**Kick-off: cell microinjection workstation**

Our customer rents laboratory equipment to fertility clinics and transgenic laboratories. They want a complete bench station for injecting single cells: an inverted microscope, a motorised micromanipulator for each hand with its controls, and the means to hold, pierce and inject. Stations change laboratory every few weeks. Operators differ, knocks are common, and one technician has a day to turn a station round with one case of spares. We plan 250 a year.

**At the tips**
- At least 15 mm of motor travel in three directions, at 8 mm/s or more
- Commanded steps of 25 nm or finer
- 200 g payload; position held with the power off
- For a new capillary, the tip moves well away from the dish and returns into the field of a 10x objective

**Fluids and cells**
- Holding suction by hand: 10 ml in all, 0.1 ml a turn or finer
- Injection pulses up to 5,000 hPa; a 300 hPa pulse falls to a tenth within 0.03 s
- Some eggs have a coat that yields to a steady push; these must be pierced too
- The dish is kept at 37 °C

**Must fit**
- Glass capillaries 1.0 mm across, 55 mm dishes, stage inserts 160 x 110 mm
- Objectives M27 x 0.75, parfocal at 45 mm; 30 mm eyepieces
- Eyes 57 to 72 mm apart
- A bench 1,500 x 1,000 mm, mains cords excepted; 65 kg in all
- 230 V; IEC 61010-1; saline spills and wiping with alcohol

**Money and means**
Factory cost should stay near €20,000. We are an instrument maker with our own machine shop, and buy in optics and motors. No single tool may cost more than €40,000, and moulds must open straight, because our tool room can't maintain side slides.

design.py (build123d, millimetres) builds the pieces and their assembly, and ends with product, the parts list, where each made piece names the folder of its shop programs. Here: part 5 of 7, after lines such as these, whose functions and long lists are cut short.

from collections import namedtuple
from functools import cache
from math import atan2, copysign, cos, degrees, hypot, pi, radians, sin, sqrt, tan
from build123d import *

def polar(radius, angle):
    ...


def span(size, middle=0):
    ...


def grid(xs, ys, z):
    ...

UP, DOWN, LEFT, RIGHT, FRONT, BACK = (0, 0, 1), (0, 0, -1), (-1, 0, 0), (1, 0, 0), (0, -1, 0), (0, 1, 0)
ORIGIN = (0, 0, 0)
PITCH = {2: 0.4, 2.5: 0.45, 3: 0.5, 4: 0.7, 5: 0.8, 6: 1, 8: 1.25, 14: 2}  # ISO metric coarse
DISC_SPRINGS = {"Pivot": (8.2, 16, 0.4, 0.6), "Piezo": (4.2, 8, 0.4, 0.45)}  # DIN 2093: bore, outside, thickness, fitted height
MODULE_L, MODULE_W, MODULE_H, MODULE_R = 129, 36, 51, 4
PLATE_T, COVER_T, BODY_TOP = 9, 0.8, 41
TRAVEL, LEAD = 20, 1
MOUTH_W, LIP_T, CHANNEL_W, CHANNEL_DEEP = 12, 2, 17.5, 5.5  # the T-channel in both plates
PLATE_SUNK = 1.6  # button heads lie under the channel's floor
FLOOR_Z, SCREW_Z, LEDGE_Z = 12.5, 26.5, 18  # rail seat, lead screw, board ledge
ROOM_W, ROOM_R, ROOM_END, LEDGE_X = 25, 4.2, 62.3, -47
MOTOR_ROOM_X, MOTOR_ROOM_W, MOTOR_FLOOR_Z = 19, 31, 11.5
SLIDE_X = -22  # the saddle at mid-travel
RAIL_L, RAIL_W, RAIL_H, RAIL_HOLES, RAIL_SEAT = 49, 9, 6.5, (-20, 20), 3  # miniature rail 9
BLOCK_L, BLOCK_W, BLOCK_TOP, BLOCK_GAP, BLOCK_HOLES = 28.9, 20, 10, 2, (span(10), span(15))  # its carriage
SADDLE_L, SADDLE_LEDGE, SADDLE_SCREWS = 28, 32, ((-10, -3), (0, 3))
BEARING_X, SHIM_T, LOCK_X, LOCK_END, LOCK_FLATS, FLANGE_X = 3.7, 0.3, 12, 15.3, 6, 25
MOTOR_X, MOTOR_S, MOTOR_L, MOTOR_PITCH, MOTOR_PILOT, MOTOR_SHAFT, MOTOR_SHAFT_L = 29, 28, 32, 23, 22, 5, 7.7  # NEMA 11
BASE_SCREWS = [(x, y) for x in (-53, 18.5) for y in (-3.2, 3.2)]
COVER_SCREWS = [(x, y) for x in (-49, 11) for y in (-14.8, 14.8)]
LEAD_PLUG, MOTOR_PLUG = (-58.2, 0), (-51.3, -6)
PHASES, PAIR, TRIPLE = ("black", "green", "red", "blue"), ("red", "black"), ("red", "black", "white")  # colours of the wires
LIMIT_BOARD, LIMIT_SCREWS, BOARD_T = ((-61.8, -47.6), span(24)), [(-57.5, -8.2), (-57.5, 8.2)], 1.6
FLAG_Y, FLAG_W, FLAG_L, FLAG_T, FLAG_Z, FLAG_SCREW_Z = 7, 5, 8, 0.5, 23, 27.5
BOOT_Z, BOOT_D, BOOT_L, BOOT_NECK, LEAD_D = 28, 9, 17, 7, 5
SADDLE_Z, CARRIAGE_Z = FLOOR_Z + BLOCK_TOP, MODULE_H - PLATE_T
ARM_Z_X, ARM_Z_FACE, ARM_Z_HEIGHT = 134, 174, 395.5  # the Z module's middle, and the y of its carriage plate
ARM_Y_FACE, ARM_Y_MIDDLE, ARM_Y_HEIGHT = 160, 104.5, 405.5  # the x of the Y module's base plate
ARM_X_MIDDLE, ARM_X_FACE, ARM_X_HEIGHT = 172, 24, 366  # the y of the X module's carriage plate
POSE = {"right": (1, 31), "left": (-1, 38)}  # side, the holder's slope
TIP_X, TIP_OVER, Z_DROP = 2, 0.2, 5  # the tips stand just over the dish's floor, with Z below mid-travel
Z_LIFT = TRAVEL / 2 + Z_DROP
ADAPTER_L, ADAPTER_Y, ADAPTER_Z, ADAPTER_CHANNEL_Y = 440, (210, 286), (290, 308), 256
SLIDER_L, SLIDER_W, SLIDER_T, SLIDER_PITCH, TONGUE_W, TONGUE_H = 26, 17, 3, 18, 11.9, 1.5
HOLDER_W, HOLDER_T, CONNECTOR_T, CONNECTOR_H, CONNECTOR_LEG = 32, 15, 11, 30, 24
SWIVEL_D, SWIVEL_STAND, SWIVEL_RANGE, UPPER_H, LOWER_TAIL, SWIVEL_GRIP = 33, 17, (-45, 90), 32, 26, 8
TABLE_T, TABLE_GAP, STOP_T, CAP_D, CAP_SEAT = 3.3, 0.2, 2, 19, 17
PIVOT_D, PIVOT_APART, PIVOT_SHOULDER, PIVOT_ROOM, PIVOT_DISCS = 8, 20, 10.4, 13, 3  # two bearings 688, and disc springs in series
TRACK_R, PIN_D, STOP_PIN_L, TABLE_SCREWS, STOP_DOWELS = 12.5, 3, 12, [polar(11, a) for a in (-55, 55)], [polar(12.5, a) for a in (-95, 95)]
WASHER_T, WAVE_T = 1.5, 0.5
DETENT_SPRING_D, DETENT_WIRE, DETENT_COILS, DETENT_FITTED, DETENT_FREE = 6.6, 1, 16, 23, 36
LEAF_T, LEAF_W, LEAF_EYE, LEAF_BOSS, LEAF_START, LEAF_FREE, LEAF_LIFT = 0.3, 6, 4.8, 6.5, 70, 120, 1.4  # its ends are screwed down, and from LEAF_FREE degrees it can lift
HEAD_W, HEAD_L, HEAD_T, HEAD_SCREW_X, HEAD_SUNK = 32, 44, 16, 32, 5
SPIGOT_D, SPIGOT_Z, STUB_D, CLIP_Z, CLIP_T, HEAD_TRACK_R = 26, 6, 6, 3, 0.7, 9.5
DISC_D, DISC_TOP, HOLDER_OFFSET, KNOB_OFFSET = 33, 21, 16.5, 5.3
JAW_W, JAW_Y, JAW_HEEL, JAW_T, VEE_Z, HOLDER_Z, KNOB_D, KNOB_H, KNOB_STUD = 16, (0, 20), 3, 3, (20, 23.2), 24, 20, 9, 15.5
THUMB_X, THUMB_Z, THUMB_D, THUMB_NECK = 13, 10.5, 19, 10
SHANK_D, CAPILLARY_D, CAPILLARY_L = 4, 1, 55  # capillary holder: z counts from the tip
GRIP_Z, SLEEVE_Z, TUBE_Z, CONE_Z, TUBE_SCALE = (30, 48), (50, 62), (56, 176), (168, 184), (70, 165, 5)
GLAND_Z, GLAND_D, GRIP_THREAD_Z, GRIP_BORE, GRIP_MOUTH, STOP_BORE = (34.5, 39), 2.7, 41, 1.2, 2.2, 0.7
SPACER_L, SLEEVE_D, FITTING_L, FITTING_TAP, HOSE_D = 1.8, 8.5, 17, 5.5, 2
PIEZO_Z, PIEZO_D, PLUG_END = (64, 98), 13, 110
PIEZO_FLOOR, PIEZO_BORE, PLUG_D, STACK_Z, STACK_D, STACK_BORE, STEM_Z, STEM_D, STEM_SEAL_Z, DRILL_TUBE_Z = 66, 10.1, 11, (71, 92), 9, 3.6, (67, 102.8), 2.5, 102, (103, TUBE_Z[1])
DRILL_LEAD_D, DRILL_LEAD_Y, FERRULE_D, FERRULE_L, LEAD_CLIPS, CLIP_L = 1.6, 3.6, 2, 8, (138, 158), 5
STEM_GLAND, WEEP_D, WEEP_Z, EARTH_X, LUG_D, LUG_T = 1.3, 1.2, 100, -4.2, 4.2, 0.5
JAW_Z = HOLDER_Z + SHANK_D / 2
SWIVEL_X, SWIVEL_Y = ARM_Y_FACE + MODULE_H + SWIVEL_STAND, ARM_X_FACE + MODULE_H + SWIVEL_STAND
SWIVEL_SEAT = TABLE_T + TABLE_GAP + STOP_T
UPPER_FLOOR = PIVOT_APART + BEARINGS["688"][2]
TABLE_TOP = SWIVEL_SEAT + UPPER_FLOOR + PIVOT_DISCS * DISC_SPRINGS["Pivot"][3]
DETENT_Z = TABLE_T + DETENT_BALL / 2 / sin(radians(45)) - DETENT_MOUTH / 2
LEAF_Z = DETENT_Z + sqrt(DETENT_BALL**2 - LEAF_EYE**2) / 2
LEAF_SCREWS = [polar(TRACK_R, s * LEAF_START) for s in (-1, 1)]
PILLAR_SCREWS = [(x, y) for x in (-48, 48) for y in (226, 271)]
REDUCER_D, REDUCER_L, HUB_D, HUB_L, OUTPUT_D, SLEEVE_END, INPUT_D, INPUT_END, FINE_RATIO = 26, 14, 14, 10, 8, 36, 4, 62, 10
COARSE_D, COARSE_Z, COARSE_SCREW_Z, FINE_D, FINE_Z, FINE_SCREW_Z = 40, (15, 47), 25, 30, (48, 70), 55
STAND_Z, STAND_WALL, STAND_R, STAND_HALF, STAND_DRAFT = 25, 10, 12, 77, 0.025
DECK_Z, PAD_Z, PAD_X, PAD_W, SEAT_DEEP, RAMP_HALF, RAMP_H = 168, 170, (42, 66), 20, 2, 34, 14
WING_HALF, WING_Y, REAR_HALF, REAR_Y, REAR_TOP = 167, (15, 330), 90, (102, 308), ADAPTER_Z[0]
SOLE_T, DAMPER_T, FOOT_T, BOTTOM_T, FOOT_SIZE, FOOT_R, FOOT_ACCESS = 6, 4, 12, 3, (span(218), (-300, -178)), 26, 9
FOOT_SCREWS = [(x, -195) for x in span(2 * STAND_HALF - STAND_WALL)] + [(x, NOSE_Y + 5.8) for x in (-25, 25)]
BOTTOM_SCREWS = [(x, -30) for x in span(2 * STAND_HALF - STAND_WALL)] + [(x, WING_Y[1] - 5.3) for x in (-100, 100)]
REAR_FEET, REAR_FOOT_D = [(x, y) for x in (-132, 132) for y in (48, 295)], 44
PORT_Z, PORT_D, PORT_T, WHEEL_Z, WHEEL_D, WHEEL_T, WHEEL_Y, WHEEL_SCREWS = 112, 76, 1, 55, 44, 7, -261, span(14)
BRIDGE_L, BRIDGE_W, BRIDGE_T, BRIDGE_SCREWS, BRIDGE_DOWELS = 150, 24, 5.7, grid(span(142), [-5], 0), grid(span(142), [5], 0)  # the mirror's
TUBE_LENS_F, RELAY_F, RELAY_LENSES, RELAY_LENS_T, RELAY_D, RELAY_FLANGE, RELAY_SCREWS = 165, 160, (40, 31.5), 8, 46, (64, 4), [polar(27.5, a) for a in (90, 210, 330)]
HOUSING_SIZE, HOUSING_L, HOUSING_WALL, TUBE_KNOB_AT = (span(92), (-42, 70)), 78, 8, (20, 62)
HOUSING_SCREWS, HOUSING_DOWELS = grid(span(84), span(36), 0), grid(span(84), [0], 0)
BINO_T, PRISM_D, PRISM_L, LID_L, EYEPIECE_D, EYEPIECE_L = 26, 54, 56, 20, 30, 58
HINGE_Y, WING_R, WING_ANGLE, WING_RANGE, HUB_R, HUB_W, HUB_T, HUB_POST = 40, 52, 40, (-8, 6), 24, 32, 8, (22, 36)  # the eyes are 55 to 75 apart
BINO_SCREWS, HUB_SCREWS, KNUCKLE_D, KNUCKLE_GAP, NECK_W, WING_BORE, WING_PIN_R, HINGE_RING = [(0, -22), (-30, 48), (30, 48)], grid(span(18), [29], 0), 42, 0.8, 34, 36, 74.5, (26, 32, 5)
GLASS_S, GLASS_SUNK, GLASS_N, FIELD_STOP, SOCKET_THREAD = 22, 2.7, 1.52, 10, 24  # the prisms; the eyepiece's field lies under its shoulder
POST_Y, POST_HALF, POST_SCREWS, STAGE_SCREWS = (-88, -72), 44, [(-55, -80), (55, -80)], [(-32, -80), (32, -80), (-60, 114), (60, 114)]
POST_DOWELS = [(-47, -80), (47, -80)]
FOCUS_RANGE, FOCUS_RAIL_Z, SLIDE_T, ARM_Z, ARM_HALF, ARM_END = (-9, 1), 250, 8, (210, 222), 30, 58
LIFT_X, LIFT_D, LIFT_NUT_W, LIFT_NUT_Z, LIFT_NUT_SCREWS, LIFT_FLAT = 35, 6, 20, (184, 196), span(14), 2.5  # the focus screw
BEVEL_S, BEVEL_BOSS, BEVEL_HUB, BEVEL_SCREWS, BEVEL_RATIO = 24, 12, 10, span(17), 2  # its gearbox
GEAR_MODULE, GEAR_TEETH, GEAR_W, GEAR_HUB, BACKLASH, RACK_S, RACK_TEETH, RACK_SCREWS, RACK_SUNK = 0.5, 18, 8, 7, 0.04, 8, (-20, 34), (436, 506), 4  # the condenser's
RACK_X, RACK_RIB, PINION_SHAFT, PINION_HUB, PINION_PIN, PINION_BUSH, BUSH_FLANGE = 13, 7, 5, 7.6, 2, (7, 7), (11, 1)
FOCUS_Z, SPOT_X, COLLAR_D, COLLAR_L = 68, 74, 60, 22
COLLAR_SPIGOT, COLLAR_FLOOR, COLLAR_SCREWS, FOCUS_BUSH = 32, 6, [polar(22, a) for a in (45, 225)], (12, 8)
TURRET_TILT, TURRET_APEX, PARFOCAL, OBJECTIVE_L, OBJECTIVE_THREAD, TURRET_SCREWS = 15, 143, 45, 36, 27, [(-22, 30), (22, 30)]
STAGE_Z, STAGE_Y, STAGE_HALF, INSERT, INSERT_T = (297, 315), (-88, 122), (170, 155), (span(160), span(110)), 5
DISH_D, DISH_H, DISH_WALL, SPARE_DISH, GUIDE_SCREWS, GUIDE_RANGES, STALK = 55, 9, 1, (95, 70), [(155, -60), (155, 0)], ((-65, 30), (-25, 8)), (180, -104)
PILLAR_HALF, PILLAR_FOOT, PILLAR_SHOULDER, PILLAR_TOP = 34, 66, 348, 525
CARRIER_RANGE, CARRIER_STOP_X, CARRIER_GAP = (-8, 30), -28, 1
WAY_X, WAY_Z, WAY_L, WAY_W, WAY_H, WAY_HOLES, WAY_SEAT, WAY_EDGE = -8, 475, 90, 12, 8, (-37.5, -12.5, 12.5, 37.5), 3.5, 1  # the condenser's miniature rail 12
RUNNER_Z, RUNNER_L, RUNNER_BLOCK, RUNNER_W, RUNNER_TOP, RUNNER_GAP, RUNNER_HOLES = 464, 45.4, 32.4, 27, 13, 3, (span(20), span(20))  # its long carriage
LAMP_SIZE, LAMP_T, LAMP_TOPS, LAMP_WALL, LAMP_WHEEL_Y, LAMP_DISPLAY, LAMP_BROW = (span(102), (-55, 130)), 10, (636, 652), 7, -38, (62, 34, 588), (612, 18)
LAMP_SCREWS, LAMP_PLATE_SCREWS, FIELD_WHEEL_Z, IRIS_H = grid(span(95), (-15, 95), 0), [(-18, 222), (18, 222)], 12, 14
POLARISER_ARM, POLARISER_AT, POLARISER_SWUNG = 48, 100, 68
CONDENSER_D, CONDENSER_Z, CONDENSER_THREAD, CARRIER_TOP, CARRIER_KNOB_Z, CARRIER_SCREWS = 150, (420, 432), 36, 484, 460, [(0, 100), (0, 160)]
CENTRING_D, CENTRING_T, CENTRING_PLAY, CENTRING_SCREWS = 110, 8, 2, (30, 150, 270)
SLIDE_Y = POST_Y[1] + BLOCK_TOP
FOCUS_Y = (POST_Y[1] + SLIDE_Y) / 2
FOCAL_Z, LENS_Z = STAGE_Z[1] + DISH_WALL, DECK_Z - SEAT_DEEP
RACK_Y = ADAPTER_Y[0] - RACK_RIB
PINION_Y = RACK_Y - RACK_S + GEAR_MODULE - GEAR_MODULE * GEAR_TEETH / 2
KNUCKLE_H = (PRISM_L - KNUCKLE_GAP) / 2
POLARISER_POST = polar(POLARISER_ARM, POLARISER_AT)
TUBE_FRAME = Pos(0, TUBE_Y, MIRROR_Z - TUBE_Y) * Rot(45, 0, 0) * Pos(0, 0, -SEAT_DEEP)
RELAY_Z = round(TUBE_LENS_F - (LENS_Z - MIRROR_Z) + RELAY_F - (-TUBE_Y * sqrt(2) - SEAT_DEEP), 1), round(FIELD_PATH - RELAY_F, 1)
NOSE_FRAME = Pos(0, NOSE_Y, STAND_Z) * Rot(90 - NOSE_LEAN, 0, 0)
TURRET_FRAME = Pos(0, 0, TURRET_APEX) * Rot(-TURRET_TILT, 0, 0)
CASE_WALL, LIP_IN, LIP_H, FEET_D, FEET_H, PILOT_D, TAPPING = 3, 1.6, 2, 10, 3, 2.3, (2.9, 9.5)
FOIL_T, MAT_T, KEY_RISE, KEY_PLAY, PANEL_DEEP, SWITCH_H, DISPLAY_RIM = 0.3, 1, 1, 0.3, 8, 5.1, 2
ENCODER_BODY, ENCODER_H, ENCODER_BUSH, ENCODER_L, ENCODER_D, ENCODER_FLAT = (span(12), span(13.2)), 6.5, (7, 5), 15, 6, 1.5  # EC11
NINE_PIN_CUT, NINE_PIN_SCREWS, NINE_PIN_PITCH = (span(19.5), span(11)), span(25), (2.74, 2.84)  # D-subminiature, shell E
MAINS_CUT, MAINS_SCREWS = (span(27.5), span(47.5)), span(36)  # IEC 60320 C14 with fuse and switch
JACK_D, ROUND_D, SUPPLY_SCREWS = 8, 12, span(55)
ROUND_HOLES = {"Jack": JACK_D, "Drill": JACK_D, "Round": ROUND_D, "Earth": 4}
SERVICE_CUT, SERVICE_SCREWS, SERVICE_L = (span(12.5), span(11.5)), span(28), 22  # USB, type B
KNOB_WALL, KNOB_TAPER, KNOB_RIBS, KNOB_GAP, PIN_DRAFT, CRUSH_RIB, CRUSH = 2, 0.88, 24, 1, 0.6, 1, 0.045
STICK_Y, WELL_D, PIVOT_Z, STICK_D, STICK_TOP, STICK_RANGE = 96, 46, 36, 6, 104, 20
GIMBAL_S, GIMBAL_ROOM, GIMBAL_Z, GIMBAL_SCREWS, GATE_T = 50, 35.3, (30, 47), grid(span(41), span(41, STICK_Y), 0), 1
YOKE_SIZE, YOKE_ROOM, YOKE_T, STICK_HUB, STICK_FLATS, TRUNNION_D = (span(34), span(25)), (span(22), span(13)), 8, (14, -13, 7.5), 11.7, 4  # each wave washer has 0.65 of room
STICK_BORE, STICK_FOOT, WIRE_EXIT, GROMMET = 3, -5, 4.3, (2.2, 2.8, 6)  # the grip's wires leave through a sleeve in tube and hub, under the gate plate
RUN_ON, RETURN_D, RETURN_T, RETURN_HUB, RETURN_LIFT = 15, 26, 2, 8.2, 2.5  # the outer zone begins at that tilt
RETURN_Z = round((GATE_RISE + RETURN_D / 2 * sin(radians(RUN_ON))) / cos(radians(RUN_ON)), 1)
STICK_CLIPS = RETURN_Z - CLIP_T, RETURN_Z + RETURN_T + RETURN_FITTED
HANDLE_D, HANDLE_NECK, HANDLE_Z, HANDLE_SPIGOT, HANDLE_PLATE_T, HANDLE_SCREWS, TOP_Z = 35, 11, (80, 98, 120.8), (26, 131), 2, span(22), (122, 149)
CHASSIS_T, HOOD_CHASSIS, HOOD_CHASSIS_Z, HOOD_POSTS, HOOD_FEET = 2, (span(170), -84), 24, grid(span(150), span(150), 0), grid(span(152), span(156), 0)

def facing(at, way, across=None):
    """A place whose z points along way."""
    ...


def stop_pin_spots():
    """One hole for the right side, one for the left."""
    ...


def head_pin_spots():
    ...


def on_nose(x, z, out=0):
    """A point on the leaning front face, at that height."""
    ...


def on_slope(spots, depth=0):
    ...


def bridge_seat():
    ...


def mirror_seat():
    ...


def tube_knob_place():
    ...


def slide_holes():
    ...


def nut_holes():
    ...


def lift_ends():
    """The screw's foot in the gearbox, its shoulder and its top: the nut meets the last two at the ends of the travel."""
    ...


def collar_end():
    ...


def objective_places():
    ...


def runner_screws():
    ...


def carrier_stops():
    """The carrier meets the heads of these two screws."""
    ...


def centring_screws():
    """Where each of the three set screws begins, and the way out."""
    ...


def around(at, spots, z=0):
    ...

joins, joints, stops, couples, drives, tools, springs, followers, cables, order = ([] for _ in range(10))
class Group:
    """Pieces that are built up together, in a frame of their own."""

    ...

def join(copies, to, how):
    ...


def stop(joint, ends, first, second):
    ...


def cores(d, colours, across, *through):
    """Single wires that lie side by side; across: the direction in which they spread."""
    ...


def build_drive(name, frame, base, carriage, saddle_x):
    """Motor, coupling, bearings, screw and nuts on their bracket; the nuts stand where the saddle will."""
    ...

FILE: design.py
def build_module(name, frame, base, way, shift=0):
    """One motor axis. way: 1 if the joint counts toward the module's +x; shift: where the carriage stands.
    Leant on, the carriage plate lands on the cover after 0.2 mm, which spares the rail's carriage."""
    carriage, x = f"{name} carriage", SLIDE_X + shift
    module = Group(f"{name} module", frame, base)
    body = module.put("Module body")
    _, runner = module.step([module.copy("Guide rail", (SLIDE_X, 0, FLOOR_Z)), module.copy("Guide carriage", (x, 0, FLOOR_Z), carriage)])
    module.screws("Cap", 3, 6, [(SLIDE_X + hole, 0, FLOOR_Z + RAIL_SEAT) for hole in RAIL_HOLES])
    if shift:  # the carriage is pushed to the middle while the rail is screwed down
        module.steps[-1]["aside"] = {runner: [shift * v for v in module.way(LEFT)]}
    module.put("Limit board", (0, 0, LEDGE_Z))
    module.screws("Cap", 2, 5, [(*spot, LEDGE_Z + BOARD_T) for spot in LIMIT_SCREWS])
    join(module.put("Lead boot", facing((-MODULE_L / 2, 0, BOOT_Z), LEFT), LEFT, 20), body, "snap")
    drive, motor, screw, nut = build_drive(name, frame, base, carriage, x)
    module.take(drive)
    module.put("Base plate", Pos(0, 0, PLATE_T) * Rot(180, 0, 0), DOWN, 20)
    module.screws("Button", 2.5, 10, [(*spot, CHANNEL_DEEP + PLATE_SUNK) for spot in BASE_SCREWS], DOWN)
    rider = Group(f"{name} saddle", frame, carriage)
    saddle = rider.put("Saddle", (x, 0, 0))
    rider.put("Limit flag", Pos(x - SADDLE_L / 2, FLAG_Y, FLAG_Z) * Rot(0, 0, 180), LEFT, 20)
    rider.screws("Cap", 2, 4, [(x - SADDLE_L / 2 - FLAG_T, FLAG_Y, FLAG_SCREW_Z)], LEFT)
    module.take(rider, UP, 40)
    join(nut, saddle, "glue")  # bonded once it is aligned over the stroke
    module.screws("Cap", 3, 12, [(x + a, b, z) for a, b, z in grid(*BLOCK_HOLES, SADDLE_LEDGE)], body=carriage)
    module.put("Module cover", (0, 0, BODY_TOP), UP, 20)
    module.screws("Cap", 2, 5, [(*spot, BODY_TOP + COVER_T) for spot in COVER_SCREWS])
    module.put("Carriage plate", (shift, 0, CARRIAGE_Z), UP, 20, carriage)
    module.screws("Button", 2.5, 10, [(x + a, b, MODULE_H - CHANNEL_DEEP - PLATE_SUNK) for a, b in SADDLE_SCREWS], body=carriage)
    module.joint(name, "slide", carriage, (x, 0, SADDLE_Z), (way, 0, 0), range=list(span(TRAVEL, -way * shift)))
    couples.append({"follows": f"{name} rotor", "drive": name, "ratio": -way * 360 / LEAD, "between": [screw, nut]})
    # The thread's efficiency is 0.29, so that it locks itself; with the nuts' drag, 40 N take 27 and 60 N take 38 of the motor's 60 N mm. 600 rpm: 10 mm/s.
    drives.append({"joint": name, "by": motor, "rated": 40, "peak": 60, "speed": 10})
    wall = -ROOM_W / 2 + 1.2
    cores(0.8, PHASES, module.way(UP), module.via((MOTOR_X + MOTOR_L - 5, -MOTOR_S / 2 - 0.5, 18), LEFT), module.via((FLANGE_X - 1, -MOTOR_S / 2 - 0.7, 19), LEFT),
          module.via((MOTOR_ROOM_X - 4, wall, 20), LEFT), module.via((LEDGE_X + 4, wall, 21.5), LEFT), module.via((*MOTOR_PLUG, LEDGE_Z + BOARD_T + 1.5), BACK))
    cores(0.6, PHASES + ("orange", "white", "brown"), module.way(BACK), module.via((-MODULE_L / 2 - BOOT_L, 0, BOOT_Z), RIGHT), module.via((-ROOM_END + 1.5, 0, BOOT_Z), RIGHT),
          module.via((*LEAD_PLUG, LEDGE_Z + BOARD_T + 1.5), DOWN))
    return module


def clamp_on(group, face, out, along, travel=140, body=None):
    """A slider, pushed along its channel until it lies behind the lips at that spot of the face."""
    return group.put("Slider", facing(Vector(face) - Vector(out) * (LIP_T + SLIDER_T), out, along), along, travel, body)

def build_swivel(side, s):
    """Its frame stands on the lower joint, with x pointing outward. The disc springs set the two bearings against each other with 100 to 140 N:
    the arm's 0.6 N m, or 1.1 with its payload, are 55 N across each at most, which take about 20 N of that; its weight and the detent take 60.
    The working position is a preloaded stop without play: the coil spring, 13 mm short of free, wedges the ball with 47 N between the leaf's eye and both flanks of
    a hardened vee (2.1 GPa). It takes 0.6 N m to unseat it, against 0.1 from the lead and 0.04 of friction; 0.1 mm of wear costs 1% of that."""
    fixed, turning = f"{side} y carriage", f"{side} swivel"
    frame = Pos(s * SWIVEL_X, SWIVEL_Y, ARM_X_HEIGHT + MODULE_W / 2) * Rot(0, 0, 90 - 90 * s)
    seat = SWIVEL_SEAT
    top = Group(f"{side} upper joint", frame, fixed)
    upper = top.put("Upper joint", (0, 0, seat))
    top.bearing("688", Pos(0, 0, seat), turning, DOWN)
    top.bearing("688", Pos(0, 0, seat + PIVOT_APART), turning, UP)
    top.dowels(PIN_D, STOP_PIN_L, [(*spot, seat - STOP_T + 0.2) for spot in STOP_DOWELS], UP, upper, DOWN, hard=True)
    detent, spring_ends = f"{side} detent", [(-TRACK_R, 0, LEAF_Z + LEAF_T + z) for z in (0, DETENT_FITTED)]
    spring = top.put("Detent spring", spring_ends[0], DOWN, 30)
    leaf = top.put("Detent leaf", (0, 0, LEAF_Z), DOWN, 10)
    top.screws("Button", 2.5, 6, [(*spot, LEAF_Z) for spot in LEAF_SCREWS], DOWN)
    plate = top.put("Stop plate", (0, 0, seat - STOP_T), DOWN, 10)
    join(plate, upper, "glue")
    swivel = Group(f"{side} swivel joint", frame, turning)
    swivel.put("Lower joint", Pos(0, 0, -MODULE_W / 2) * Rot(90 - 90 * s, 0, 0))
    table = swivel.put("Turntable", ORIGIN, UP, 10)
    swivel.screws("Sunk", 3, 10, [(*spot, TABLE_T) for spot in TABLE_SCREWS])
    pin, = swivel.dowels(PIN_D, STOP_PIN_L, [(*stop_pin_spots()[s < 0], seat - 0.2 - STOP_PIN_L)], UP, table, hard=True)
    ball = swivel.put("Detent ball", (-TRACK_R, 0, DETENT_Z), UP, 35, detent)
    swivel.take(top, UP, 40)
    for k in range(PIVOT_DISCS):  # every other one is turned over
        swivel.put("Pivot spring", facing((0, 0, seat + UPPER_FLOOR + (k + k % 2) * DISC_SPRINGS["Pivot"][3]), DOWN if k % 2 else UP), UP, 15)
    swivel.put("Pivot washer", (0, 0, TABLE_TOP), UP, 15)
    swivel.screws("Button", 4, 8, [(0, 0, TABLE_TOP + WASHER_T)])
    join(swivel.put("Swivel cap", (0, 0, seat + UPPER_H), UP, 10, fixed), upper, "press")
    swivel.joint(turning, "hinge", turning, ORIGIN, (0, 0, s), fixed, range=list(SWIVEL_RANGE), holds_by=[ball, table], after={f"{side} z": Z_LIFT})
    stop(turning, SWIVEL_RANGE, pin, plate)
    root = polar(TRACK_R, LEAF_FREE - degrees(LEAF_W / 2 / TRACK_R))[0]
    swivel.joint(detent, "hinge", detent, (root, 0, LEAF_Z), BACK, fixed, range=[0, round(degrees(atan2(LEAF_LIFT, TRACK_R + root)))], flexes=leaf)
    springs.append({"copy": spring, "from": [detent, swivel.point(spring_ends[0])], "to": [fixed, swivel.point(spring_ends[1])]})
    followers.append({"joint": detent, "between": [ball, table], "toward": -1})
    return swivel


def build_drill(holder, tube):
    """The piezo drill stands ahead of the clamp. The stack (100 N/um) works against the disc spring (1.3 N/um) alone, so the tip gets 99% of its stroke.
    It is insulated twice: by its potting, and by 0.5 mm of PTFE outside and in its bore. The lead's earth core is screwed to the steel, and has slack: ferrule and clips
    take the pull. What passes the fluid's O-ring drips from the weep hole, and a second O-ring shuts the stack's room."""
    plug = holder.put("Piezo plug", ORIGIN, DOWN, 20)
    join(plug, tube, "glue")
    join(holder.put("Screen ferrule", (0, DRILL_LEAD_Y, PLUG_END - FERRULE_L), UP, 12), plug, "glue")  # with silver-filled epoxy
    holder.put("Earth lug", (EARTH_X, 0, PLUG_END), UP, 10)
    holder.screws("Cap", 2, 4, [(EARTH_X, 0, PLUG_END + LUG_T)])
    for z in (STEM_SEAL_Z, STACK_Z[1] + STEM_GLAND / 2):
        holder.put("Stem seal", (0, 0, z), DOWN, 15)
    driver = Group(f"{holder.name} ram", holder.frame, holder.body)
    ram = driver.put("Piezo ram")
    join(driver.put("Piezo stem", ORIGIN, UP, 10), ram, "glue")
    driver.put("Stack liner", (0, 0, STACK_Z[0] + 0.1), UP, 35)
    driver.put("Piezo stack", (0, 0, STACK_Z[0]), UP, 35)
    driver.put("Stack sleeve", (0, 0, STACK_Z[0] + 0.1), UP, 30)
    holder.take(driver, DOWN, 15)
    holder.put("Piezo spring", facing((0, 0, PIEZO_FLOOR + DISC_SPRINGS["Piezo"][3]), DOWN), DOWN, 15)
    holder.put("Piezo housing", ORIGIN, DOWN, 50)  # screwed on a third of a turn past touching, with thread lock
    for z in LEAD_CLIPS:
        join(holder.put("Lead clip", (0, 0, z), UP, 50), tube, "press")
    return ram


def build_holder(side, frame, body):
    """The right holder carries the piezo drill between its grip and a shorter tube."""
    holder = Group(f"{side} holder", frame, body)
    drill = side == "right"
    tube = holder.put("Drill tube" if drill else "Holder tube")
    front = build_drill(holder, tube) if drill else tube
    chuck = Group(f"{side} sleeve", frame, body)
    sleeve = chuck.put("Knurled sleeve")
    chuck.put("Stop washer", (0, 0, CAPILLARY_L), UP, 15)
    holder.take(chuck, DOWN, 20)
    join(sleeve, front, "glue")
    join(holder.put("Rear cone", ORIGIN, UP, 30), tube, "glue")
    holder.put("Hose fitting", (0, 0, CONE_Z[1]), UP, 15)
    grip = Group(f"{side} grip", frame, body)
    grip.put("Grip head")
    seal = grip.put("Grip seal", (0, 0, GLAND_Z[0] + 0.5), UP, 15)
    grip.put("Seal spacer", (0, 0, GLAND_Z[0] + 1), UP, 15)
    grip.put("Grip seal", (0, 0, GLAND_Z[0] + SPACER_L + 1.5), UP, 15)
    holder.take(grip, DOWN, 15)
    join(holder.put("Capillary", ORIGIN, DOWN, 40), seal, "press")
    return holder


def head_reach(slope):
    """From the tip along the holder to the clamp, and the x of the disc's axis."""
    across, up = polar(HOLDER_OFFSET, 90 - slope)
    reach = (ARM_X_HEIGHT + up - FOCAL_Z - TIP_OVER) / sin(radians(slope))
    return reach, TIP_X + reach * cos(radians(slope)) + across


def build_head(side, s, slope):
    """Block, disc and holder; the frame lies on the X carriage with z toward the operator."""
    carriage, turning, (reach, x) = f"{side} x carriage", f"{side} head", head_reach(slope)
    frame = facing((s * x, ARM_X_FACE, ARM_X_HEIGHT), FRONT, (s, 0, 0))
    head = Group(f"{side} angle head", frame, carriage)
    block_ = head.put("Head block")
    pin, = head.dowels(PIN_D, 5, [(*head_pin_spots()[s < 0], CLIP_Z + 0.2)], UP, block_, hard=True)
    turn = Rot(0, 0, slope if s > 0 else 180 - slope)
    disc = head.put("Head disc", turn, UP, 25, turning)
    head.put("E clip", Pos(0, 0, CLIP_Z - CLIP_T), DOWN, 10, turning)
    head.path((-4, 0, 0), (0, 0, -10))
    thumb = head.put("Thumbscrew", facing((THUMB_X, 0, THUMB_Z), (0, s, 0)), (0, s, 0), 20)
    seat = head.put("Jaw seat", turn, UP, 10, turning)
    join(seat, disc, "glue")
    holder = build_holder(side, frame * turn * facing((-s * reach, HOLDER_OFFSET, HOLDER_Z), (s, 0, 0), DOWN), turning)
    head.take(holder, UP, 20)
    join(holder.copies[0], head.put("Clamp jaw", turn, UP, 15, turning), "clamp")
    head.put("Locking knob", turn * Pos(0, KNOB_OFFSET, JAW_Z + JAW_T), UP, 25, turning)
    lifted = {f"{side} z": Z_LIFT, f"{side} swivel": SWIVEL_RANGE[1]}
    head.joint(turning, "hinge", turning, ORIGIN, (0, 0, s), range=[-slope, 90 - slope], holds_by=[thumb, disc], after=lifted)
    stop(turning, (-slope, 90 - slope), pin, disc)
    tools.append({"on": holder.copies[0], "at": holder.point(ORIGIN), "payload_kg": 0.2})
    head.holder = holder
    return head


def build_arm(station, side):
    s, slope = POSE[side]
    _, head_x = head_reach(slope)
    out, inward = (s, 0, 0), (-s, 0, 0)
    z_body, y_body, swing, x_body = f"{side} z carriage", f"{side} y carriage", f"{side} swivel", f"{side} x carriage"
    z_back, foot = ARM_Z_FACE + MODULE_H, (s * ARM_Z_X, ADAPTER_CHANNEL_Y, ADAPTER_Z[1])
    arm = Group(f"{side} manipulator", Location(), "stand")
    z_module = build_module(f"{side} z", facing((s * ARM_Z_X, z_back, ARM_Z_HEIGHT), FRONT, DOWN), "stand", -1, Z_DROP)
    arm.take(z_module)
    clamp_on(arm, (s * ARM_Z_X, z_back, ARM_Z_HEIGHT), BACK, DOWN)
    arm.put("Z holder", (s * ARM_Z_X, z_back, ADAPTER_Z[1]), BACK, 20)
    arm.screws("Cap", 4, 20, [(s * ARM_Z_X, z_back + HOLDER_T, ARM_Z_HEIGHT)], BACK)

    on_z = (s * ARM_Z_X, ARM_Z_FACE, ARM_Y_HEIGHT)
    clamp_on(arm, on_z, FRONT, DOWN, body=z_body)
    elbow = Group(f"{side} y link", Location(), z_body)
    y_module = build_module(f"{side} y", facing((s * ARM_Y_FACE, ARM_Y_MIDDLE, ARM_Y_HEIGHT), out, FRONT), z_body, -1)
    elbow.take(y_module)
    clamp_on(elbow, (s * ARM_Y_FACE, ARM_Z_FACE - CONNECTOR_LEG, ARM_Y_HEIGHT), inward, BACK)
    elbow.put("Y connector", Pos(*on_z) * Rot(0, 90 - 90 * s, 0), inward, 20)
    elbow.screws("Cap", 4, 16, [(s * (ARM_Y_FACE - CONNECTOR_T), ARM_Z_FACE - CONNECTOR_LEG, ARM_Y_HEIGHT)], inward)
    arm.take(elbow, FRONT, 40)
    arm.screws("Cap", 4, 16, [(s * ARM_Z_X, ARM_Z_FACE - CONNECTOR_T, ARM_Y_HEIGHT)], FRONT, z_body)

    clamp_on(arm, (s * (ARM_Y_FACE + MODULE_H), SWIVEL_Y, ARM_Y_HEIGHT), out, FRONT, body=y_body)
    wrist = Group(f"{side} x link", Location(), swing)
    x_module = build_module(f"{side} x", facing((s * ARM_X_MIDDLE, ARM_X_FACE + MODULE_H, ARM_X_HEIGHT), FRONT, inward), swing, 1)
    wrist.take(x_module)
    clamp_on(wrist, (s * (SWIVEL_X - SLIDER_PITCH / 2), ARM_X_FACE + MODULE_H, ARM_X_HEIGHT), BACK, out)
    wrist.take(build_swivel(side, s), BACK, 30)
    wrist.screws("Cap", 3, 30, [(s * (SWIVEL_X - k), SWIVEL_Y + SWIVEL_GRIP, ARM_X_HEIGHT) for k in (0, SLIDER_PITCH)], BACK)
    arm.take(wrist, out, 150)
    arm.screws("Cap", 3, 30, [(s * (SWIVEL_X + SWIVEL_GRIP), y, ARM_Y_HEIGHT) for y in span(SLIDER_PITCH, SWIVEL_Y)], out, y_body)

    head_screw = s * (head_x + HEAD_SCREW_X)
    clamp_on(arm, (head_screw, ARM_X_FACE, ARM_X_HEIGHT), FRONT, inward, body=x_body)
    head = build_head(side, s, slope)
    arm.take(head, FRONT, 40)
    arm.screws("Cap", 4, 16, [(head_screw, ARM_X_FACE - HEAD_T + HEAD_SUNK, ARM_X_HEIGHT)], FRONT, x_body)

    clamp_on(station, foot, UP, out)
    station.take(arm, UP, 15)
    station.path((0, 0, 20), (s * 350, 0, 0))
    station.screws("Cap", 4, 20, [(*foot[:2], ADAPTER_Z[1] + HOLDER_T)])
    return {"z": z_module, "y": y_module, "x": x_module, "holder": head.holder}


def build_fine_drive(group, kind, place, output, knobs):
    """The reducer goes on the shaft; the function that is returned fits the two knobs later."""
    fine, axis = f"{output} fine knob", Plane(place)
    at = lambda *p: (place * Pos(*p)).position
    case, carrier, shaft = group.step([group.copy(f"{kind} reducer case", place), group.copy(f"{kind} reducer carrier", place, output), group.copy(f"{kind} reducer input", place, fine)], axis.z_dir, 30)
    group.screws("Set", 3, 3, [at(OUTPUT_D / 2 + 3, 0, -HUB_L / 2)], axis.x_dir, output)
    group.joint(output, "hinge", output, axis.origin, axis.z_dir, holds_by=[case, carrier])
    group.joint(fine, "hinge", fine, axis.origin, axis.z_dir)
    couples.append({"follows": fine, "drive": output, "ratio": FINE_RATIO, "between": [shaft, carrier], "unit": True})

    def fit_knobs(onto):
        onto.put(knobs[0], place, axis.z_dir, 60, output)
        onto.screws("Set", 4, 12, [at(OUTPUT_D / 2 + 12, 0, COARSE_SCREW_Z)], axis.x_dir, output)
        onto.put(knobs[1], place, axis.z_dir, 30, fine)
        onto.screws("Set", 3, 10, [at(INPUT_D / 2 + 10, 0, FINE_SCREW_Z)], axis.x_dir, fine)

    return [case, carrier], fit_knobs


def build_thumbwheel(group, kind, foot, high, screw, under):
    name = f"{kind.lower()} wheel"
    group.step([group.copy(f"{kind} wheel body", foot), group.copy(f"{kind} wheel", (*foot[:2], foot[2] + high), name)])
    group.screws(*screw, [(x, foot[1], foot[2] - under) for x in WHEEL_SCREWS], DOWN)
    group.joint(name, "hinge", name, foot, UP)


def build_wings():
    """The folding tube: each wing swings about the hinge on which the light comes in, so that its way stays as long at any distance of the eyes."""
    top, half = HOUSING_L + BINO_T, HINGE_RING[2] / 2
    hinge = Pos(0, HINGE_Y, top)
    prisms = Group("prisms", TUBE_FRAME, "stand")
    body = prisms.put("Binocular body", (0, 0, HOUSING_L))
    join(prisms.put("Hinge prism", Pos(0, 0, HOUSING_L + 1) * Rot(0, 0, 90), DOWN, 25), body, "glue")
    join(prisms.put("Hinge ring", hinge * Pos(0, 0, -half), UP, 10), body, "glue")
    wings = []
    for side, s in (("left", -1), ("right", 1)):
        name, swung = f"{side} eye", hinge * Rot(0, 0, s * WING_ANGLE - 90)
        wing = Group(f"{side} wing", TUBE_FRAME * swung, name)
        if s < 0:
            housing = wing.put("Prism housing")
            join(wing.put("Beam splitter", (0, 0, GLASS_SUNK), DOWN, 50), housing, "glue")
            join(wing.put("Hinge ring", (0, 0, PRISM_L / 2 - half), UP, 40), housing, "glue")
        else:
            spring = prisms.put("Hinge spring", hinge * Pos(0, 0, KNUCKLE_H), UP, 40)
            housing = wing.put("Prism housing", Pos(0, 0, PRISM_L) * Rot(180, 0, 0))
            glass = wing.put("Wing prism", (0, 0, PRISM_L - GLASS_SUNK - GLASS_S), UP, 30)
            join([housing, wing.put("Prism cover", (0, 0, PRISM_L - GLASS_SUNK), UP, 10)], glass, "glue")
        pin, = wing.dowels(PIN_D, 8, [(WING_PIN_R, 0, -2)], UP, housing, DOWN, hard=True)
        lid = wing.put("Prism lid", (WING_R, 0, PRISM_L))
        join(lid, housing, "glue")
        prisms.take(wing, UP, 70)
        stop(name, WING_RANGE, pin, body)
        wings.append((name, s, housing, lid, swung))
    cap = Group("hub", TUBE_FRAME * hinge, "stand")
    hub = cap.put("Binocular hub")
    join(cap.put("Hinge ring", (0, 0, PRISM_L - half), DOWN, 10), hub, "glue")
    prisms.take(cap, UP, 70)
    prisms.screws("Cap", 4, 25, around((0, HINGE_Y), HUB_SCREWS, HOUSING_L + 8), DOWN)
    for name, s, housing, *_ in wings:
        prisms.joint(name, "hinge", name, hinge.position, (0, 0, s), range=list(WING_RANGE), holds_by=[spring, housing])
    return prisms, wings


def build_binocular():
    tube = Group("binocular tube", TUBE_FRAME, "stand")
    tube.put("Tube housing")
    tube.put("Tube knob", tube_knob_place(), Plane(tube_knob_place()).z_dir, 25)
    prisms, wings = build_wings()
    tube.take(prisms, UP, 20)
    tube.screws("Cap", 4, 25, [(*spot, HOUSING_L + BINO_T - 8) for spot in BINO_SCREWS], travel=110)
    for name, _, _, lid, swung in wings:
        eyepiece, _ = tube.step([tube.copy(part, swung * Pos(WING_R, 0, PRISM_L + LID_L), name) for part in ("Eyepiece", "Eye lens")])
        join(eyepiece, lid, "rests")
    return tube


def build_relay():
    relay = Group("relay", TUBE_FRAME, "stand")
    tube = relay.put("Relay tube")
    for lens, z, come in zip(("First relay lens", "Second relay lens"), RELAY_Z, (DOWN, UP)):
        join(relay.put(lens, (0, 0, z - RELAY_LENS_T / 2), come, 15), tube, "glue")
    return relay


def build_focus(scope, stand):
    """Knobs, gearbox and an M6 screw: 2 mm a turn of a coarse knob, 0.2 of the fine one. The slide's weight keeps the nut on one flank."""
    lift, turret, knob, upright = "focus", "nosepiece", "focus knob", "focus screw"
    along = lambda x, way=RIGHT, across=BACK: facing((x, FOCUS_Y, FOCUS_Z), way, across)
    join(scope.put("Focus bush", along(-SPOT_X), LEFT, 20), stand, "press")
    scope.put("Focus collar", along(SPOT_X), RIGHT, 40)
    scope.screws("Cap", 4, 20, [(SPOT_X + COLLAR_L - 8, FOCUS_Y + y, FOCUS_Z + z) for y, z in COLLAR_SCREWS], RIGHT)
    box = (LIFT_X, FOCUS_Y, FOCUS_Z)
    _, hollow, socket = scope.step([scope.copy("Bevel case", box), scope.copy("Bevel input", box, knob), scope.copy("Bevel output", box, upright)], DOWN, 80)
    scope.screws("Cap", 3, 10, [(SPOT_X + collar_end() + COLLAR_FLOOR, FOCUS_Y + y, FOCUS_Z) for y in BEVEL_SCREWS], RIGHT, travel=60)
    drive = Group("focus drive", Location(), "stand")
    drive.put("Focus shaft", along(0), body=knob)
    brake, fit_knobs = build_fine_drive(drive, "Focus", along(SPOT_X + COLLAR_L - REDUCER_L), knob, ("Coarse focus knob", "Fine focus knob"))
    scope.take(drive, RIGHT, 220)
    for out in (UP, FRONT):
        scope.screws("Set", 4, 16, [along(SPOT_X + COLLAR_L - REDUCER_L / 2).position + Vector(out) * (REDUCER_D / 2 + 16)], out)
    scope.screws("Set", 3, 3, [(LIFT_X - (BEVEL_S + BEVEL_HUB) / 2, FOCUS_Y, FOCUS_Z - OUTPUT_D / 2 - 3)], DOWN, knob)
    fit_knobs(scope)
    scope.put("Wave washer 8", along(-SPOT_X - WAVE_T), LEFT, 40, knob)
    scope.put("Coarse focus knob", along(COARSE_Z[0] - SPOT_X - WAVE_T, LEFT), LEFT, 40, knob)
    scope.screws("Set", 4, 12, [(COARSE_Z[0] - SPOT_X - WAVE_T - COARSE_SCREW_Z, FOCUS_Y + OUTPUT_D / 2 + 12, FOCUS_Z)], BACK, knob)

    post = Group("focus post", Location(), "stand")
    post.put("Focus post")
    rail = lambda z: facing((0, POST_Y[1], FOCUS_RAIL_Z + z), BACK, UP)
    post.step([post.copy("Guide rail", rail(0)), post.copy("Guide carriage", rail(4), lift)], BACK)
    post.screws("Cap", 3, 8, [(0, POST_Y[1] + RAIL_SEAT, FOCUS_RAIL_Z + z) for z in RAIL_HOLES], BACK)
    post.steps[-1]["aside"] = {post.copies[2]: [0, 0, -4]}
    rider = Group("focus slide", Location(), lift)
    rider.put("Focus slide")
    nut = rider.put("Focus nut", ORIGIN, FRONT, 20)
    rider.screws("Cap", 3, 16, [(x, y + SLIDE_T, z) for x, y, z in nut_holes()], BACK)
    screw, top = rider.put("Focus screw", (LIFT_X, FOCUS_Y, 0), DOWN, 30, upright), lift_ends()[2]
    washer = rider.put("Focus stop", (LIFT_X, FOCUS_Y, top), UP, 10, upright)
    rider.screws("Cap", 3, 6, [(LIFT_X, FOCUS_Y, top + 1)], body=upright)
    rider.put("Nosepiece arm", ORIGIN, BACK, 20)
    rider.screws("Cap", 4, 12, [(x, SLIDE_Y + 4, sum(ARM_Z) / 2) for x in span(36)], FRONT)
    post.take(rider, BACK, 30)
    post.screws("Cap", 3, 8, [(x, y - 2.5, z) for x, y, z in slide_holes()], BACK, lift)
    base, disc = post.step([post.copy("Nosepiece base", ORIGIN, lift), post.copy("Nosepiece turret", TURRET_FRAME, turret)])
    post.screws("Cap", 4, 20, [(*spot, ARM_Z[0]) for spot in TURRET_SCREWS], DOWN, lift)
    for place in objective_places():
        post.put("Objective", TURRET_FRAME * place, Plane(TURRET_FRAME * place).z_dir, 12, turret)
    scope.dowels(4, 12, [(*spot, PAD_Z - 6) for spot in POST_DOWELS], UP, stand)
    scope.take(post, UP, 280)
    join(screw, socket, "glue")  # retaining compound takes the play out of the flat
    scope.screws("Cap", 5, 20, [(*spot, PAD_Z + 10) for spot in POST_SCREWS])
    scope.joint(lift, "slide", lift, (0, SLIDE_Y, FOCUS_RAIL_Z), UP, range=list(FOCUS_RANGE), holds_by=brake)
    scope.joint(upright, "hinge", upright, box, UP)
    scope.joint(turret, "hinge", turret, TURRET_FRAME.position, Plane(TURRET_FRAME).z_dir, lift, holds_by=[base, disc])
    stop(lift, FOCUS_RANGE[:1], nut, screw)
    stop(lift, FOCUS_RANGE[1:], nut, washer)
    couples.append({"follows": upright, "drive": lift, "ratio": -360 / PITCH[LIFT_D], "between": [screw, nut]})
    couples.append({"follows": knob, "drive": upright, "ratio": 1 / BEVEL_RATIO, "between": [hollow, socket], "unit": True})


def build_condenser(light):
    """The carrier runs on a ball rail between two stop screws: its overhang, 2.6 N m, is a tenth of what the carriage bears, and costs 1 N of drag.
    Its 21 N ask 0.09 N m of the pinion. The nut draws knob and washer against the bushes' flanges, through a wave washer, until they hold 0.12: raising takes 0.22 N m."""
    lift, knob, face, flange = "condenser", "condenser knob", ADAPTER_Y[0], PILLAR_HALF + BUSH_FLANGE[1]
    along = lambda x: facing((x, PINION_Y, CARRIER_KNOB_Z), (x, 0, 0), DOWN)
    on_pillar = lambda z: facing((WAY_X, face, z), FRONT, UP)
    _, runner = light.step([light.copy("Condenser rail", on_pillar(WAY_Z)), light.copy("Condenser runner", on_pillar(RUNNER_Z), lift)], FRONT, 30)
    for holes, shift in zip((WAY_HOLES[2:], WAY_HOLES[:2]), CARRIER_RANGE):  # the carriage is pushed off each pair of holes
        light.screws("Cap", 3, 10, [(WAY_X, face - WAY_SEAT, WAY_Z + z) for z in holes], FRONT)
        light.steps[-1]["aside"] = {runner: [0, 0, shift]}
    rack = light.put("Condenser rack", ORIGIN, FRONT, 20)
    light.screws("Cap", 3, 12, [(RACK_X, RACK_Y - RACK_S + RACK_SUNK, z) for z in RACK_SCREWS], FRONT)
    slide = Group("carrier", Location(), lift)
    carrier = slide.put("Condenser carrier")
    bushes = [slide.put("Pinion bush", along(s * PILLAR_HALF), (s, 0, 0), 15) for s in (-1, 1)]
    join(bushes, carrier, "press")
    pinion = slide.put("Condenser pinion", facing(along(RACK_X - GEAR_W / 2).position, RIGHT, BACK), BACK, 30, knob)
    shaft = slide.put("Condenser shaft", along(flange) * Pos(0, 0, -flange), RIGHT, 100, knob)
    join(slide.dowels(PINION_PIN, 8, [(RACK_X + (GEAR_W + GEAR_HUB) / 2, PINION_Y - 4, CARRIER_KNOB_Z)], BACK, pinion, body=knob), shaft, "press")
    slide.put("Carrier knob", along(flange), RIGHT, 30, knob)
    slide.screws("Set", 4, 6, [(flange + 7, PINION_Y + PINION_SHAFT / 2 - 0.5 + 6, CARRIER_KNOB_Z)], BACK, knob)
    washer = slide.put("Brake washer", along(-flange), LEFT, 15, knob)
    slide.put("Wave washer 5", along(-flange - 1), LEFT, 15, knob)
    slide.put("Brake nut", along(-flange - 1 - WAVE_T), LEFT, 15, knob)
    light.take(slide, FRONT, 30)
    light.screws("Sunk", 3, 25, runner_screws(), FRONT, lift)
    for at, screw in zip(CARRIER_RANGE, light.screws("Cap", 4, 8, carrier_stops(), FRONT)):
        stop(lift, [at], carrier, screw)
    condenser = Group("condenser", Location(), lift)
    condenser.put("Condenser arm")
    condenser.put("Centring plate", (0, 0, CONDENSER_Z[1] - CENTRING_T), UP, 20)
    for spot, out in centring_screws():
        condenser.screws("Set", 4, 20, [spot], out)
    condenser.step([condenser.copy(f"Condenser {part}", (0, 0, CONDENSER_Z[1])) for part in ("body", "ring", "lid")])
    light.take(condenser, DOWN, 30)
    light.screws("Cap", 5, 20, [(*spot, CONDENSER_Z[0]) for spot in CARRIER_SCREWS], DOWN, lift)
    light.joint(lift, "slide", lift, (WAY_X, face - WAY_H, RUNNER_Z), UP, range=list(CARRIER_RANGE), holds_by=[washer, bushes[0]])
    light.joint(knob, "hinge", knob, along(RACK_X).position, RIGHT, lift)
    couples.append({"follows": knob, "drive": lift, "ratio": -360 / (pi * GEAR_MODULE * GEAR_TEETH), "between": [pinion, rack]})


def build_light():
    light = Group("light pillar", Location(), "stand")
    light.put("Pillar")
    build_condenser(light)
    head = Group("lamp head", Pos(0, 0, PILLAR_TOP), "stand")
    head.put("Lamp plate")
    build_thumbwheel(head, "Field", (0, LAMP_WHEEL_Y, LAMP_T), FIELD_WHEEL_Z, ("Cap", 3, 16), LAMP_T)
    head.put("Lamp", (0, 0, LAMP_T + IRIS_H), UP, 20)
    swung = Pos(*POLARISER_POST, 0) * Rot(0, 0, POLARISER_AT + 180 - POLARISER_SWUNG)
    pair = head.step([head.copy("Polariser post", swung), head.copy("Polariser", swung, "polariser")], DOWN, 20)
    head.joint("polariser", "hinge", "polariser", swung.position, UP, holds_by=pair)
    head.screws("Cap", 5, 20, [(*POLARISER_POST, LAMP_T)])
    cover = head.put("Lamp cover", (0, 0, LAMP_T), UP, 100)
    head.screws("Cap", 3, 16, LAMP_SCREWS, DOWN)
    join(head.put("Lamp display", (0, 0, LAMP_T), FRONT, 20), cover, "glue")
    front = LAMP_SIZE[1][0]  # the lamp's driver reads the light wheel and feeds the display
    cores(0.8, PAIR, RIGHT, head.via((0, -15, LAMP_T + 26), FRONT), head.via((0, -33, LAMP_T + 38), UP), head.via((0, front + 12, LAMP_DISPLAY[2] - PILLAR_TOP), FRONT))
    light.take(head, UP, 70)
    light.screws("Cap", 6, 20, [(*spot, PILLAR_TOP + LAMP_T) for spot in LAMP_PLATE_SCREWS])
    return light

def build_microscope(scope):
    stand = scope.put("Stand")
    tube_axis = Plane(TUBE_FRAME).z_dir
    scope.take(build_relay(), tube_axis, 110)
    scope.screws("Cap", 3, 10, on_slope(RELAY_SCREWS, -RELAY_FLANGE[1]), tube_axis)
    scope.dowels(4, 12, on_slope(HOUSING_DOWELS, 6), tube_axis, stand)
    scope.take(build_binocular(), tube_axis, 70)
    scope.screws("Cap", 4, 16, on_slope(HOUSING_SCREWS, STAND_WALL - SEAT_DEEP), -tube_axis)
    join(scope.put("Tube lens", (0, 0, LENS_Z), UP, 160), stand, "glue")
    front = Plane(NOSE_FRAME).z_dir
    join(scope.put("Port cover", facing(on_nose(0, PORT_Z), front), front, 20), stand, "glue")
    build_focus(scope, stand)
    bridge = Group("mirror", Location(), "stand")
    holder = bridge.put("Mirror holder")
    join(bridge.put("Mirror", Location(mirror_seat())), holder, "glue")
    scope.dowels(PIN_D, 12, around(ORIGIN, BRIDGE_DOWELS, bridge_seat() - 5), UP, stand, DOWN)
    scope.take(bridge, DOWN, 40)
    scope.screws("Sunk", 3, 12, around(ORIGIN, BRIDGE_SCREWS, bridge_seat() - BRIDGE_T), DOWN)

    under = STAND_Z - BOTTOM_T
    bottom = Group("bottom", Location(), "stand")
    bottom.put("Bottom plate", (0, 0, under))
    build_thumbwheel(bottom, "Light", (0, WHEEL_Y, STAND_Z), WHEEL_Z - STAND_Z, ("Sunk", 3, 8), BOTTOM_T)
    bottom.put_all("Rear foot", [(*spot, 0) for spot in REAR_FEET], DOWN, way=UP)
    bottom.screws("Cap", 5, 12, [(*spot, under - 8) for spot in REAR_FEET], DOWN)
    scope.take(bottom)
    scope.path((0, 20, 0), (0, 0, -60))
    scope.screws("Cap", 4, 10, [(*spot, under) for spot in BOTTOM_SCREWS], DOWN)
    layers = Group("front foot", Location(), "stand")
    foot = layers.put("Front foot", (0, 0, SOLE_T + DAMPER_T))
    damper = layers.put("Foot damper", (0, 0, SOLE_T), DOWN, 30)
    join([foot, layers.put("Foot sole", ORIGIN, DOWN, 30)], damper, "glue")
    scope.take(layers, DOWN, 30)
    scope.screws("Cap", 4, 16, [(*spot, SOLE_T + DAMPER_T + 6) for spot in FOOT_SCREWS], DOWN)

    table = Group("stage", Location(), "stand")
    stage = table.put("Stage")
    frame, _ = table.step([table.copy(name, (0, 0, STAGE_Z[1] - INSERT_T)) for name in ("Heated frame", "Heated glass")])
    join(frame, stage, "rests")
    scope.put_all("Stage spacer", [(*spot, REAR_TOP) for spot in STAGE_SCREWS[2:]])
    scope.take(table, UP, 40)
    scope.screws("Cap", 5, 20, [(*spot, STAGE_Z[1] - 7) for spot in STAGE_SCREWS[:2]])
    scope.screws("Cap", 5, 25, [(*spot, STAGE_Z[1] - 7) for spot in STAGE_SCREWS[2:]])
    base, rider, _, _, holder = scope.step([scope.copy("Guide base"), scope.copy("Guide slide", ORIGIN, "stage y"), scope.copy("Guide collar", (*STALK, 237), "stage y"),
                                            scope.copy("Guide knobs", (*STALK, 150), "stage y"), scope.copy("Guide frame", ORIGIN, "stage x")], RIGHT, 300)
    scope.screws("Cap", 4, 20, [(*spot, STAGE_Z[1] - 6) for spot in GUIDE_SCREWS])
    join(scope.put("Dish", (0, 0, STAGE_Z[1]), UP, 20, "stage x"), holder, "rests")
    join(scope.put("Dish", (*SPARE_DISH, STAGE_Z[1] - 0.1), UP, 12), stage, "rests")
    lifted = {f"{side} z": Z_LIFT for side in POSE}  # the guide runs as far as the stage's edge and the second dish allow
    scope.joint("stage y", "slide", "stage y", (155, -60, STAGE_Z[0] - 14), BACK, range=list(GUIDE_RANGES[1]), holds_by=[base, rider], after=lifted)
    scope.joint("stage x", "slide", "stage x", (146, -106, STAGE_Z[1] - 2), RIGHT, "stage y", range=list(GUIDE_RANGES[0]), holds_by=[rider, holder], after=lifted)

    scope.put("Adapter bar", ORIGIN, UP, 40)
    scope.take(build_light(), UP, 60)
    scope.screws("Cap", 6, 70, [(*spot, PILLAR_SHOULDER) for spot in PILLAR_SCREWS])


def fit_encoder(group, kind, name, place, come):
    """An encoder whose body's top lies at place; its shaft is the body of that name."""
    axis = Plane(place)
    pair = group.step([group.copy(f"{kind} body", place), group.copy(f"{kind} shaft", place, name)], come, 30)
    group.joint(name, "hinge", name, axis.origin, axis.z_dir, holds_by=pair)
    return pair


def fit_knob(group, piece, name, place, shaft):
    knob = group.put(piece, place, Plane(place).z_dir, 25, name)
    join(knob, shaft, "press")
    return knob


def fit_panel(group, unit, panel, place, shell, knob=None):
    """Key mat, board and display go in from behind; the foil hides the screws."""
    face, level = Plane(place), -CASE_WALL - PANEL_DEEP
    at = lambda z, spot=(0, 0): place * Pos(*spot[:2], z)
    group.put(f"{unit} key mat", at(-CASE_WALL), -face.z_dir, 12)
    group.step([group.copy("Panel post", at(level, spot)) for spot in panel.screws], -face.z_dir, 12)
    group.screws("Sunk", 3, 6, [at(-FOIL_T, spot).position for spot in panel.screws], face.z_dir)
    card = Group(f"{group.name} board", group.frame, group.body)
    board = card.put(f"{unit} panel board", at(level - BOARD_T))
    soldered = [card.put(f"{unit} display", at(level), face.z_dir, 15)]
    encoders = {f"{group.name} knob {k}": spot for k, spot in enumerate(panel.knobs, 1)}
    pairs = [fit_encoder(card, "Panel encoder", name, at(level + ENCODER_H, spot), face.z_dir) for name, spot in encoders.items()]
    join(soldered + [pair[0] for pair in pairs], board, "solder")
    group.take(card, -face.z_dir, 30)
    group.screws("Button", 3, 5, [at(level - BOARD_T, spot).position for spot in panel.screws], -face.z_dir, travel=12)
    join(group.put(f"{unit} foil", at(-FOIL_T), face.z_dir, 20), shell, "glue")
    for (name, spot), (_, shaft) in zip(encoders.items(), pairs):
        fit_knob(group, knob, name, at(KNOB_GAP, spot), shaft)


def fit_sockets(group, place, sockets, t):
    out, fitted = Plane(place).z_dir, []
    for kind, x, y in sockets:
        at = lambda dx=0, z=0: place * Pos(x + dx, y, z)
        if kind == "Earth":
            fitted += group.screws("Button", 4, 10, [at().position], out)
            group.put("Earth washer", at(z=-t) * Rot(180, 0, 0), -out, 14)
        else:
            fitted.append(group.put("Service socket", at(z=-t), -out, 10) if kind == "Service" else group.put(f"{kind} socket", at(), out, 30))
        if kind in ROUND_HOLES:
            group.put(f"{'Jack' if kind == 'Drill' else kind} nut", at(z=-t - WAVE_T * (kind == "Earth")) * Rot(180, 0, 0), -out, 14)
        elif kind == "Nine-pin":
            group.put_all("Jack post", [at(dx, 1).position for dx in NINE_PIN_SCREWS], out)
        else:
            screws, flange, length = {"Mains": (MAINS_SCREWS, 3, 8), "Service": (SERVICE_SCREWS, 0, 6)}[kind]
            group.screws("Button", 3, length, [at(dx, flange).position for dx in screws], out)
    return fitted


def plug_in(group, place, socket, copy):
    """Returns the point at which the lead enters the plug."""
    kind, x, y = socket
    at, out = place * Pos(x, y), Plane(place).z_dir
    join(group.put(f"{kind} plug", at, out, 25), copy, "press")
    tail = {"Nine-pin": (0, 0, 52), "Mains": (0, -13, 46), "Jack": (0, 0, 32), "Round": (0, 0, 34), "Drill": (0, 0, 34)}[kind]
    return group.via((at * Pos(*tail)).position, -out)


def behind(group, place, socket):
    """The point at which a wire leaves the back of that socket."""
    kind, x, y = socket
    return group.via((place * Pos(x, y, -{"Nine-pin": 7, "Mains": 24, "Jack": 13, "Round": 14, "Drill": 14, "Service": SERVICE_L + CHASSIS_T, "Earth": 10}[kind])).position, -Plane(place).z_dir)


def fit_boxed(group, piece, spot, t):
    group.put(piece, spot)
    group.screws("Button", 3, 5, [(spot[0], spot[1] + y, spot[2] - t) for y in SUPPLY_SCREWS], DOWN)


def fit_feet(group, spots, base):
    join(group.put_all("Foot", [(*spot[:2], FEET_H) for spot in spots], DOWN, 10, way=UP), base, "glue")


def bench(spot):
    x, y, turn = spot
    return Pos(x, y, 0) * Rot(0, 0, turn)


def build_joystick(name, frame):
    """The yoke tilts about x and the stick in it about y; wave washers keep the stick where it is left.
    From the outer zone, in which the axes run on, the ring's 19 N push it back with 0.3 N m, against the washers' 0.1."""
    yoke_body, stick_body, top_body = f"{name} y", f"{name} x", f"{name} z"
    at = lambda x=0, y=0, z=0: (x, STICK_Y + y, PIVOT_Z + z)
    lever = Group(f"{name} lever", frame, stick_body)
    hub = lever.put("Stick hub", at())
    stick = lever.put("Stick", at(), UP, 20)
    join([stick, lever.put("Magnet", at(z=STICK_HUB[1]), DOWN, 10), lever.put("Wire grommet", facing(at(STICK_BORE / 2 - 0.2, 0, WIRE_EXIT), RIGHT), RIGHT, 10)], hub, "glue")
    inner = Group(f"{name} yoke", frame, yoke_body)
    yoke = inner.put("Gimbal yoke", at())
    inner.take(lever, DOWN, 80)
    rub = inner.step([inner.copy("Wave washer 4", facing(at(y=y), (0, y, 0))) for y in span(STICK_FLATS)], DOWN, 25)
    inner.dowels(TRUNNION_D, 24, [at(y=-12)], BACK, hub, body=stick_body)
    gimbal = Group(f"{name} gimbal", frame, "stand")
    gimbal.put("Gimbal frame")
    gimbal.take(inner, UP, 40)
    drag = gimbal.step([gimbal.copy("Wave washer 4", facing(at(x), (x, 0, 0))) for x in YOKE_SIZE[0]], UP, 25)
    for way in (LEFT, RIGHT):
        gimbal.dowels(TRUNNION_D, 12, [at(12 * way[0])], way, yoke, body=yoke_body)
    gate = gimbal.put("Gate plate", (0, 0, GIMBAL_Z[1]), UP, 70)
    sprung, spring_z = f"{name} ring", RETURN_Z + RETURN_T
    clip = lambda z: gimbal.put("E clip", at(z=z), LEFT, 15, stick_body)
    low = clip(STICK_CLIPS[0])
    disc = gimbal.put("Return ring", at(z=RETURN_Z), UP, 60, sprung)
    spring = gimbal.put("Return spring", at(z=spring_z), UP, 60, stick_body)
    high = clip(STICK_CLIPS[1])
    gimbal.joint(yoke_body, "hinge", yoke_body, at(), LEFT, range=list(span(2 * STICK_RANGE)), holds_by=[drag[0], yoke])
    gimbal.joint(stick_body, "hinge", stick_body, at(), BACK, yoke_body, range=list(span(2 * STICK_RANGE)), holds_by=[rub[0], hub])
    for joint in (yoke_body, stick_body):
        stop(joint, span(2 * STICK_RANGE), stick, gate)
    gimbal.joint(sprung, "slide", sprung, at(z=RETURN_Z), UP, stick_body, range=[0, RETURN_LIFT])
    stop(sprung, [0], disc, low)
    stop(sprung, [RETURN_LIFT], disc, high)
    followers.append({"joint": sprung, "between": [disc, gate], "toward": -1})
    springs.append({"copy": spring, "from": [sprung, gimbal.point(at(z=spring_z))], "to": [stick_body, gimbal.point(at(z=STICK_CLIPS[1]))]})

    seat = Pos(0, STICK_Y, HANDLE_SPIGOT[1])
    sensor = Group(f"{name} encoder", frame, stick_body)
    sensor.put("Encoder plate", seat)
    _, shaft = fit_encoder(sensor, "Encoder", top_body, seat, DOWN)
    handle = Group(f"{name} grip", frame, stick_body)
    join(handle.put("Stick grip", (0, STICK_Y, 0)), stick, "press")
    handle.take(sensor, UP, 20)
    handle.screws("Tapping", 2.2, 6.5, grid(HANDLE_SCREWS, [STICK_Y], HANDLE_SPIGOT[1] + HANDLE_PLATE_T))
    top = fit_knob(handle, "Stick top", top_body, Pos(0, STICK_Y, TOP_Z[0]), shaft)
    join(handle.put("Stick button", (0, STICK_Y, TOP_Z[1]), UP, 10, top_body), top, "glue")  # it presses the encoder's switch, 0.5 of 1.2 free, with the whole top
    return gimbal, handle
